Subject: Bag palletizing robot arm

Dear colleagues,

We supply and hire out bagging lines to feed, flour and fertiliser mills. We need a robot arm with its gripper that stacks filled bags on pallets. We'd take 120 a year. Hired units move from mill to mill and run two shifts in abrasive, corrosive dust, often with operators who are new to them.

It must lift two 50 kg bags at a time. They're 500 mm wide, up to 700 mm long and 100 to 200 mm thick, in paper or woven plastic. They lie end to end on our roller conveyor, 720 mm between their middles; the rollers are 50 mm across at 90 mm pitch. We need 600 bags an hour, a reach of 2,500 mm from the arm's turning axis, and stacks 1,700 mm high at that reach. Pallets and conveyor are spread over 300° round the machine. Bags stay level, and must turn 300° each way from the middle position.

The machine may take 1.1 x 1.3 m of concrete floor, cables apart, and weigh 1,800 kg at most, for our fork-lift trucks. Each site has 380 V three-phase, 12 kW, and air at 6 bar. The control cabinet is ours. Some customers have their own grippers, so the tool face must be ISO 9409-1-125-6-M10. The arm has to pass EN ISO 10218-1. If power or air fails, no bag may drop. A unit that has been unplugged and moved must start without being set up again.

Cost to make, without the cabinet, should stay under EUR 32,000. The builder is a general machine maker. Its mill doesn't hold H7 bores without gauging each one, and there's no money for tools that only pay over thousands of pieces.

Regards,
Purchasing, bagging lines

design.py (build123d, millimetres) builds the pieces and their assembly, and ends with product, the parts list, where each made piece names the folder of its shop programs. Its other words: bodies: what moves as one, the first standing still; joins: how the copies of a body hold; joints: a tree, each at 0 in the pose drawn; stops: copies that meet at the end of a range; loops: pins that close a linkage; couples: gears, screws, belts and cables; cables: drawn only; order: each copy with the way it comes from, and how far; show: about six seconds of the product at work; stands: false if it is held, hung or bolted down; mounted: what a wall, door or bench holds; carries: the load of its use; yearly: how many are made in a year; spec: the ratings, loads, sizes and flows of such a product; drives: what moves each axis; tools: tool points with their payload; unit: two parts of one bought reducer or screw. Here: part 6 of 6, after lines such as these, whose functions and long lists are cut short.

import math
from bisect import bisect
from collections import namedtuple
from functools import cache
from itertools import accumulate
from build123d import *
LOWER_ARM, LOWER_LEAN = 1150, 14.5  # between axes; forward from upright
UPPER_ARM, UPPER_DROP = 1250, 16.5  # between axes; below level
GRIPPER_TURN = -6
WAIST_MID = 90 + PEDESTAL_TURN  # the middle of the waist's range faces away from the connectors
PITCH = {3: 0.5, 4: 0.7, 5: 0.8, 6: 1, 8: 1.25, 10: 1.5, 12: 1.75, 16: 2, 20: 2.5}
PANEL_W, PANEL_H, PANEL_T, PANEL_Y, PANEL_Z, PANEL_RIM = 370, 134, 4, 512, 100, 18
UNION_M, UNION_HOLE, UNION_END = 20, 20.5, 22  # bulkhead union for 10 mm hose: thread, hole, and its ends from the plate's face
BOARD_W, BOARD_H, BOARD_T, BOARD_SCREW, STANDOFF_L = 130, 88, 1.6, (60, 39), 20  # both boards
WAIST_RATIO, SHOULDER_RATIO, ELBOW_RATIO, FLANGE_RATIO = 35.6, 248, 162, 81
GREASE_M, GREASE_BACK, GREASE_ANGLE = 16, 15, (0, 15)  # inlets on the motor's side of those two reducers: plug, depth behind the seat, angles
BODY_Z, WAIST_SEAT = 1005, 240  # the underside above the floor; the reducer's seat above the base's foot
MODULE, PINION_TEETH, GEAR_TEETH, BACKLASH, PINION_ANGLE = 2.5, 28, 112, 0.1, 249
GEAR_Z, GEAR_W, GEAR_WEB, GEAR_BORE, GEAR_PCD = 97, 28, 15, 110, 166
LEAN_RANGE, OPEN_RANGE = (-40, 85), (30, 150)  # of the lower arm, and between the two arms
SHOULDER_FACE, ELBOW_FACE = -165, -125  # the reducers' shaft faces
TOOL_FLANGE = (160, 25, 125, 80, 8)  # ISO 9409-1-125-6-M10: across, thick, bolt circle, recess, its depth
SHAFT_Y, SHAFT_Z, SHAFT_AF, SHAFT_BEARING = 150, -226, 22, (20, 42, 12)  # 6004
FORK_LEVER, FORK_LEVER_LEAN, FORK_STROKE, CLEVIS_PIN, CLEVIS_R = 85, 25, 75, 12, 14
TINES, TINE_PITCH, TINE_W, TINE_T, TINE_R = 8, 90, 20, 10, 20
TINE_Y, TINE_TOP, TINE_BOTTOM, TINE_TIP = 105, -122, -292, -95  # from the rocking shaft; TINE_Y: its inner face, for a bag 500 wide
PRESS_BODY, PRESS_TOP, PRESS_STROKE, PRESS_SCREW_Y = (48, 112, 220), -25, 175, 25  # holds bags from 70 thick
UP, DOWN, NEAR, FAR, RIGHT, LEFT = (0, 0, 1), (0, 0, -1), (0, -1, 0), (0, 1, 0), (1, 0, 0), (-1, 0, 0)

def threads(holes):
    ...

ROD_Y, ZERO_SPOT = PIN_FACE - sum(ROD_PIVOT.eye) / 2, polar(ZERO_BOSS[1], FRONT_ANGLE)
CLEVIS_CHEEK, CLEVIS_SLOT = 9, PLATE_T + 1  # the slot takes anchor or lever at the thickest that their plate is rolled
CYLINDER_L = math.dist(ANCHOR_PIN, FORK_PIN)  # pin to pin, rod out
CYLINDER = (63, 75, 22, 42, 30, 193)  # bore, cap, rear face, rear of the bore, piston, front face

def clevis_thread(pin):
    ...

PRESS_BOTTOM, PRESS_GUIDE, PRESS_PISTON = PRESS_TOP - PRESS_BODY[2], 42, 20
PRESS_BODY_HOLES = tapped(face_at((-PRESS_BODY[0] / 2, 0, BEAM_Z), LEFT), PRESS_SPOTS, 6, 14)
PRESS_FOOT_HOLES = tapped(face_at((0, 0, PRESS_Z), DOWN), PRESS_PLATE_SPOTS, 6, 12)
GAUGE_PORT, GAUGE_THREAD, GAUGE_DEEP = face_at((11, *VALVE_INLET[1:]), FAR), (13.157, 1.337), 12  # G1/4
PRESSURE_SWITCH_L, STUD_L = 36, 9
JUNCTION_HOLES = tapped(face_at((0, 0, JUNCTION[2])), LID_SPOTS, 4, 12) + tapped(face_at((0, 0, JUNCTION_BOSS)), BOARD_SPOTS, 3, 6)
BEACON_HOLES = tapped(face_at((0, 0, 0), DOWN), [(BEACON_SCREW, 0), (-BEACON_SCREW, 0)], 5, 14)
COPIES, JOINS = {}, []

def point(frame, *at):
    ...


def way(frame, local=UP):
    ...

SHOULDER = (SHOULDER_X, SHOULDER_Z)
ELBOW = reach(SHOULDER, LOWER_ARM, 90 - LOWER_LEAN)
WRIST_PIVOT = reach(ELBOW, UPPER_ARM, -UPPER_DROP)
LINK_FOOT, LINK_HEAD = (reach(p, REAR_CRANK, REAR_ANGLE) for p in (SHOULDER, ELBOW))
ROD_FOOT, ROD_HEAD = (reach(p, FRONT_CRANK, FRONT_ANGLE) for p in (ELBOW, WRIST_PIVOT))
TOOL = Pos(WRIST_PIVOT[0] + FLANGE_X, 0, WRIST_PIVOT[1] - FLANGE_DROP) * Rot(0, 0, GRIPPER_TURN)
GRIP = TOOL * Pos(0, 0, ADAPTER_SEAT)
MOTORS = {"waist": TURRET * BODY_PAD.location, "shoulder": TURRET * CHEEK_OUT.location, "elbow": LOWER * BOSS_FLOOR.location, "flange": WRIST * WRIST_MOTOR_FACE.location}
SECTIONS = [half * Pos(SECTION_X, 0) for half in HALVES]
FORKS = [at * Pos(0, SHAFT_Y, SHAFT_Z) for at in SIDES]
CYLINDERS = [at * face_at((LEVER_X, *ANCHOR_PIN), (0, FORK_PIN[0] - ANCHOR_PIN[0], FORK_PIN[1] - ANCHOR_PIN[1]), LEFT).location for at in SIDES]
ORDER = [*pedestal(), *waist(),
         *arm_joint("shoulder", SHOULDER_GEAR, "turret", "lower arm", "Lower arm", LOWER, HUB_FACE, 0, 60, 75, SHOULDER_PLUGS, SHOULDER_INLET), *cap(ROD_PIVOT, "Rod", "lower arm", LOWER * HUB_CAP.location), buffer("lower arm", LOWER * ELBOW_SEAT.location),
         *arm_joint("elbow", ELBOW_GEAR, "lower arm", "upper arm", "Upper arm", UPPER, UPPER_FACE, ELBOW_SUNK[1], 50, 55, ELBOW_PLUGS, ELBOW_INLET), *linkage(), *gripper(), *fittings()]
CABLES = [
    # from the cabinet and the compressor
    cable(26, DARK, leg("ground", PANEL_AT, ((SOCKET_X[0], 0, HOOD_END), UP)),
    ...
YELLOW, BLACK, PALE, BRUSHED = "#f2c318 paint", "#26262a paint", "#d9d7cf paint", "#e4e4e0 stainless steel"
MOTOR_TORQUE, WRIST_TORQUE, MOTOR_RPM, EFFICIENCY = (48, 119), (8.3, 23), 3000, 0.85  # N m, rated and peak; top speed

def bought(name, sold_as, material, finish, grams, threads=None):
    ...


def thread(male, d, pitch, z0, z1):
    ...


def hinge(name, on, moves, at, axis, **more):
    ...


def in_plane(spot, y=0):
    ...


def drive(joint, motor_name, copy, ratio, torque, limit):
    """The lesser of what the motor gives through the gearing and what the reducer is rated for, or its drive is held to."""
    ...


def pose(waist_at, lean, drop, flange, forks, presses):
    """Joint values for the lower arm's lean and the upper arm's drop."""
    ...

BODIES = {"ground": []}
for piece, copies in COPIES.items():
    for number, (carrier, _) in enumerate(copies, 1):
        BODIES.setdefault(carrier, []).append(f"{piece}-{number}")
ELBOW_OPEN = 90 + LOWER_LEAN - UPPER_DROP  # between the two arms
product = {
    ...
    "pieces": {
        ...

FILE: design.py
        **bought("Shoulder buffer", "polyurethane block buffer 150 x 80 x 80, 90 Shore A, on a 10 mm steel plate", "polyurethane", "black rubber", 2000),
        **bought("Lower window cover", "round blind grommet 45, epdm", "rubber", "#f2c318 plastic", 13),
        **bought("Upper window cover", "oval blind grommet 110 x 54, epdm", "rubber", "#f2c318 plastic", 40),
        **bought("Entry grommet", "split cable clamp insert 88 x 48 with flanges, six holes, nbr", "rubber", "black rubber", 130),
        **bought("Beacon grommet", "grommet for a 12 mm hole and a 5 mm cable, epdm", "rubber", "black rubber", 2),
        **bought("Feed clamp", "split twin clamp for 10 mm hose and 9 mm cable, one screw", "PA6", "black plastic", 20),
        **bought("Drum clip", "worm-drive hose clip DIN 3017 A, 150 to 170, band 9 wide", "steel", "zinc steel", 35),
        **bought("Earth lug", "ring terminal M6 for 6 mm2, tinned", "copper", "nickel", 4),
        **bought("Toothed washer", "toothed lock washer DIN 6797 A 6.4", "steel", "zinc steel", 0.3),
        **bought("Pressure switch", "pressure switch 1 to 10 bar, set to 5 bar, 24 V two-wire, G1/4 with a bonded seal", "brass", "black plastic", 45, thread(True, *GAUGE_THREAD, 0, -STUD_L)),
        **bought("Air plug", "screw plug G1/4 with a bonded seal, hexagon socket", "brass", "nickel", 15, thread(True, *GAUGE_THREAD, 0, -STUD_L)),
        **bought("Clevis bush", "PTFE-lined wrapped bush 12 x 14 x 15", "steel", "bronze", 4),
        **bought("Harness clamp", "split cable clamp insert 88 x 88 with flanges, ten holes, nbr", "rubber", "black rubber", 240),
        **bought("Grease plug", "screw plug M10, hexagon socket", "steel", "zinc steel", 5, thread(True, 10, 1.5, 0, -10)),
        **bought("Port plug", "screw plug M16, hexagon socket", "steel", "zinc steel", 15, thread(True, GREASE_M, PITCH[GREASE_M], 0, -12)),
        **bought("Grease nipple", "grease nipple DIN 71412 A, M6", "steel", "zinc steel", 3, thread(True, 6, 1, 0, -4)),
        **bought("Clevis screw", "shoulder screw ISO 7379 12 x 25, M10", "steel", "blackened steel", 42, thread(True, 10, 1.5, -CLEVIS_CHEEK - CLEVIS_SLOT, -CLEVIS_CHEEK - CLEVIS_SLOT - 16)),
        **bought("Fork cylinder", "tie-rod air cylinder 63 x 75, cushioned, with clevises, flow controls and two reed switches, 1870 N at 6 bar", "aluminium", "anodised aluminium", 1600, clevis_thread(0)),
        **bought("Fork piston", "tie-rod air cylinder 63 x 75, cushioned, with clevises, flow controls and two reed switches, 1870 N at 6 bar", "steel", "chrome", 850, clevis_thread(CYLINDER_L)),
        **bought("Press cylinder", "guided air cylinder 32 x 175, with flow controls and two reed switches, 483 N at 6 bar", "aluminium", "anodised aluminium", 2300, threads(PRESS_BODY_HOLES)),
        **bought("Press slide", "guided air cylinder 32 x 175, with flow controls and two reed switches, 483 N at 6 bar", "steel", "chrome", 1390, threads(PRESS_FOOT_HOLES)),
        **bought("Valve block", "valve manifold with two bistable 5/2 double-solenoid valves G1/4, 24 V DC 1 W, supply check valve, bleed button, gauge port, silencers, push-in fittings and a blanking plug", "aluminium", "black plastic", 900,
                 [{"male": False, "d": GAUGE_THREAD[0], "pitch": GAUGE_THREAD[1], "from": list(GAUGE_PORT.origin), "to": list(GAUGE_PORT.offset(-GAUGE_DEEP).origin)}]),
        **bought("Junction box", "die-cast junction box 160 x 120 x 50 with seven cable glands", "aluminium", PALE, 420, threads(JUNCTION_HOLES)),
        **bought("Junction box lid", "lid with gasket for junction box 160 x 120", "aluminium", PALE, 190),
        **bought("Socket", "heavy-duty connector size 16B with four motor modules, each 3 x 40 A and 4 x 10 A, 830 V, and earth; keyed, with locking lever", "aluminium", "grey paint", 290),
        **bought("Plug hood", "heavy-duty connector size 16B with four motor modules, each 3 x 40 A and 4 x 10 A, 830 V, and earth; keyed, with locking lever", "aluminium", "#c9c9c9 paint", 380),
        **bought("Signal socket", "heavy-duty connector size 16B, 72 crimp contacts 10 A for 0.14 to 2.5 mm2, 250 V; keyed, with locking lever", "aluminium", "grey paint", 240),
        **bought("Signal hood", "heavy-duty connector size 16B, 72 crimp contacts 10 A for 0.14 to 2.5 mm2, 250 V; keyed, with locking lever", "aluminium", "#c9c9c9 paint", 320),
        **bought("Wrist socket", "circular connector M23, 26 poles 3 A, keyed, wall socket M20 x 1.5", "brass", "nickel", 60, thread(True, UNION_M, 1.5, 0, -12)),
        **bought("Wrist socket nut", "locknut M20 x 1.5", "brass", "nickel", 6, thread(False, UNION_M, 1.5, 0, 4)),
        **bought("Wrist plug", "circular connector M23, 26 poles 3 A, keyed, cable plug", "brass", "nickel", 85),
        **bought("Air inlet", "bulkhead push-in union M20 x 1 for 10 mm tube", "brass", "nickel", 70, thread(True, UNION_M, 1, 0, 3 - UNION_END)),
        **bought("Air inlet nut", "locknut M20 x 1", "brass", "nickel", 9, thread(False, UNION_M, 1, 0, 6)),
        **bought("Air unit", "lockable shut-off and dump valve, filter-regulator and lubricator G3/8 with gauge and bracket, 0.5 to 8 bar", "aluminium", "#cfd0cc paint", 1400),
        **bought("Standoff", "hexagon standoff M3 x 20, male and female", "brass", "brass", 4, thread(True, 3, 0.5, 0, -PANEL_T) + thread(False, 3, 0.5, STANDOFF_L, STANDOFF_L - 7)),
        **bought("Beacon foot", "LED warning beacon 110 mm, red, 24 V 5 W", "ABS", "white plastic", 220, threads(BEACON_HOLES)),
        **bought("Beacon lens", "LED warning beacon 110 mm, red, 24 V 5 W", "PC", "#cf2238 plastic", 160),
        **bought("Conduit clamp", "conduit clamp 26 mm, one screw", "steel", "zinc steel", 45),
        "Set screw": {"bought": "ISO4026 M6x16"}, "Button screw": {"bought": "ISO7380 M6x12"},
        **{name: {"bought": name.replace("Screw", "ISO4762")} for name in COPIES if name.startswith("Screw")},
        "Screw M16x75": {"bought": "ISO4762 M16x75", "finish": YELLOW},  # painted with the cheek
    },
    "bodies": BODIES,
    "joins": JOINS,
    "joints": [
        hinge("waist", "ground", "turret", (0, 0, BODY_Z), UP, range=[WAIST_MID - 165, WAIST_MID + 165]),
        # buffers end the shoulder's range and the elbow's opening; the controller's safe axis limits keep the upper arm between 20 up and 110 down,
        # and the gripper clear of floor and pedestal, which a joint's own range can't say
        hinge("shoulder", "turret", "lower arm", in_plane(SHOULDER, SHOULDER_FACE), FAR, range=[lean - LOWER_LEAN for lean in LEAN_RANGE], after={"elbow": 20}),
        hinge("elbow", "lower arm", "upper arm", in_plane(ELBOW, ELBOW_FACE), FAR, range=[ELBOW_OPEN - a for a in OPEN_RANGE[::-1]], after={"shoulder": 30, "flange": 90 - GRIPPER_TURN}),
        hinge("lever pivot", "upper arm", "elbow lever", in_plane(ELBOW, ROD_Y), FAR),
        hinge("wrist pivot", "upper arm", "wrist", in_plane(WRIST_PIVOT, ROD_Y), FAR),
        hinge("rear link pivot", "turret", "rear link", in_plane(LINK_FOOT, ROD_Y), FAR),
        hinge("front rod pivot", "elbow lever", "front rod", in_plane(ROD_FOOT, ROD_Y), FAR),
        hinge("flange", "wrist", "gripper", point(TOOL, 0, 0, TOOL_FLANGE[1]), UP, range=[-360 - GRIPPER_TURN, 360 - GRIPPER_TURN]),
        hinge("centre gear", "turret", "centre gear", (0, 0, BODY_Z + GEAR_Z), UP),
        *[hinge(f"{axis} rotor", on, f"{axis} rotor", point(MOTORS[axis], 0, 0, 0), turns) for axis, on, turns in (("waist", "turret", UP), ("shoulder", "turret", FAR), ("elbow", "lower arm", FAR), ("flange", "wrist", UP))],
        *[hinge(f"fork {k}", "gripper", f"fork {k}", point(at, 0, 0, 0), way(at, RIGHT)) for k, at in enumerate(FORKS, 1)],
        *[hinge(f"cylinder {k}", "gripper", f"cylinder {k}", point(at, 0, 0, 0), way(at, RIGHT)) for k, at in enumerate(CYLINDERS, 1)],
        *[{"name": f"fork stroke {k}", "type": "slide", "on": f"cylinder {k}", "moves": f"piston {k}", "at": point(at, 0, 0, CYLINDER[5]), "axis": way(at), "range": [-FORK_STROKE, 0]} for k, at in enumerate(CYLINDERS, 1)],
        *[{"name": f"press {n}", "type": "slide", "on": "gripper", "moves": f"press {n}", "at": point(at, 0, 0, PRESS_BOTTOM), "axis": DOWN, "range": [0, PRESS_STROKE]} for n, at in enumerate(SECTIONS, 1)],
    ],
    "loops": [
        {"between": ["rear link", "elbow lever"], "at": in_plane(LINK_HEAD, ROD_Y), "axis": FAR},
        {"between": ["front rod", "wrist"], "at": in_plane(ROD_HEAD, ROD_Y), "axis": FAR},
        *[{"between": [f"piston {k}", f"fork {k}"], "at": point(at, 0, 0, CYLINDER_L), "axis": way(at, RIGHT)} for k, at in enumerate(CYLINDERS, 1)],
    ],
    "stops": [
        *[{"joint": f"fork stroke {k}", "at": end, "between": [f"Fork piston-{k}", f"Fork cylinder-{k}"]} for k in (1, 2, 3, 4) for end in (-FORK_STROKE, 0)],
        *[{"joint": f"press {n}", "at": end, "between": [f"Press slide-{n}", f"Press cylinder-{n}"]} for n in (1, 2) for end in (0, PRESS_STROKE)],
    ],
    "couples": [
        {"follows": "centre gear", "drive": "waist", "ratio": -WAIST_RATIO, "between": ["Waist reducer sun-1", "Waist reducer shaft-1"], "unit": True},
        {"follows": "waist rotor", "drive": "centre gear", "ratio": -GEAR_TEETH / PINION_TEETH, "between": ["Waist pinion-1", "Centre gear-1"]},
        {"follows": "shoulder rotor", "drive": "shoulder", "ratio": 1 - SHOULDER_RATIO, "between": ["Shoulder reducer input gear-1", "Shoulder reducer case-1"], "unit": True},
        {"follows": "elbow rotor", "drive": "elbow", "ratio": 1 - ELBOW_RATIO, "between": ["Elbow reducer input gear-1", "Elbow reducer case-1"], "unit": True},
        {"follows": "flange rotor", "drive": "flange", "ratio": FLANGE_RATIO, "between": ["Wrist reducer input gear-1", "Wrist reducer shaft-1"], "unit": True},
    ],

    # The shoulder's rating covers two bags at full reach, and its brake holds twice that.
    "drives": [
        drive("waist", "Main", 1, WAIST_RATIO * GEAR_TEETH / PINION_TEETH, MOTOR_TORQUE, (3136, 7840)),
        drive("shoulder", "Main", 2, SHOULDER_RATIO - 1, MOTOR_TORQUE, (9000, 17500)),
        drive("elbow", "Main", 3, ELBOW_RATIO - 1, MOTOR_TORQUE, (3724, 9310)),
        drive("flange", "Wrist", 1, FLANGE_RATIO, WRIST_TORQUE, (412, 1029)),
        *[{"joint": f"fork stroke {k}", "by": [f"Fork cylinder-{k}", f"Fork piston-{k}"], "rated": 1400, "peak": 1870, "speed": 300} for k in (1, 2, 3, 4)],
        *[{"joint": f"press {n}", "by": [f"Press cylinder-{n}", f"Press slide-{n}"], "rated": 360, "peak": 483, "speed": 300} for n in (1, 2)],
    ],
    "tools": [{"on": "Adapter plate-1", "at": point(GRIP, 0, 0, SHAFT_Z + TINE_BOTTOM + 80), "payload_kg": 100}],  # two bags of 50 kg, beside the gripper's own mass
    # Rails, all from the cabinet, whose two-channel stop circuit removes the drives' torque and lets the brakes close:
    #   380 V three-phase, 20 A: four fused servo drives, which guard their motors against overload and hold them to the reducers' peak torque,
    #   to the power plug: one module a motor, with 3 x 40 A for its phases and 4 x 10 A for its brake and thermal protector
    #   (earth to the base by its own 6 mm2 wire, and by each motor's cable to its frame and the casting under it)
    #     waist, shoulder and elbow motor, 26 A, and 35, 45 and 37 A for 3 s at the most: drives 1 to 3, each by a screened 4 x 4 + 4 x 0.75 mm2 cable
    #     flange motor, 5.4 A and 14 A at peak: drive 4, by a screened 4 x 1 + 4 x 0.5 mm2 cable
    #   24 V, 6 A: four brakes (1 A each), from the drives' brake outputs, and four thermal protectors, to their inputs: power plug, and the two pairs in each motor cable
    #   5 V, 1 A: four encoders, from their drives, through the signal plug (16 poles, and 4 for screens) and a 20-core lead to the battery board,
    #   into which each encoder's screened 3 x 2 x 0.25 mm2 cable plugs
    #   3.6 V, 0.4 mA: the encoders' turn counters, from the battery board's cells by the third pair of those cables; no pole of the signal plug lies in this circuit
    #   24 V, 2 A: from the input/output board, through the signal plug (27 poles: 47 of its 72 in all)
    #     eight valve coils (0.04 A each, four at a time), a reed switch at both ends of all six cylinders, and the pressure switch,
    #     by the 25-core signal cable, the wrist's connector and the valve board; the arm moves on only when forks and presses have arrived, and while there is 5 bar;
    #     the valves are bistable, so nothing moves when the current fails or comes back
    #     two beacons (0.2 A each), by their own leads
    #   air, 6 bar: lockable dump valve, filter-regulator, unions at base and wrist, 10 mm hose, two valve blocks, 8 mm hoses to six cylinders;
    #     if it fails, the pressure switch stops the arm and the check valves hold the forks; a button on each block bleeds them for service
    # The lines through the waist are torsion cable for 360 degrees a metre; they twist about 220.
    "cables": CABLES,
    "order": ORDER,
    "show": [
        {"move": pose(95, 15, 22, -90, 1, 0), "seconds": 1.3},
        {"move": pose(95, 32, 48, -90, 1, 0), "seconds": 0.7},
        {"move": pose(95, 32, 48, -90, 0, 0.85), "seconds": 0.5},
        {"move": pose(95, 10, 14, -90, 0, 0.85), "seconds": 0.7},
        {"move": pose(-72, 20, 14, 90, 0, 0.85), "seconds": 1.9},
        {"move": pose(-72, 46, 42, 90, 0, 0.85), "seconds": 0.7},
        {"move": pose(-72, 46, 42, 90, 1, 0), "seconds": 0.5},
        {"move": pose(0, LOWER_LEAN, UPPER_DROP, 0, 0, 0), "seconds": 1.2},
    ],
    "carries": [{"on": [f"Tine-{k + 1}" for k in range(2 * TINES * n, 2 * TINES * (n + 1))], "newtons": 500} for n in (0, 1)],
    "stands": False,
    "mounted": [f"{name}-{k + 1}" for name in ("Foot plate", "Floor anchor") for k in range(len(COPIES[name]))],
    "spec": {"grams": 1495000, "volts": 380, "watts": 12000},
}
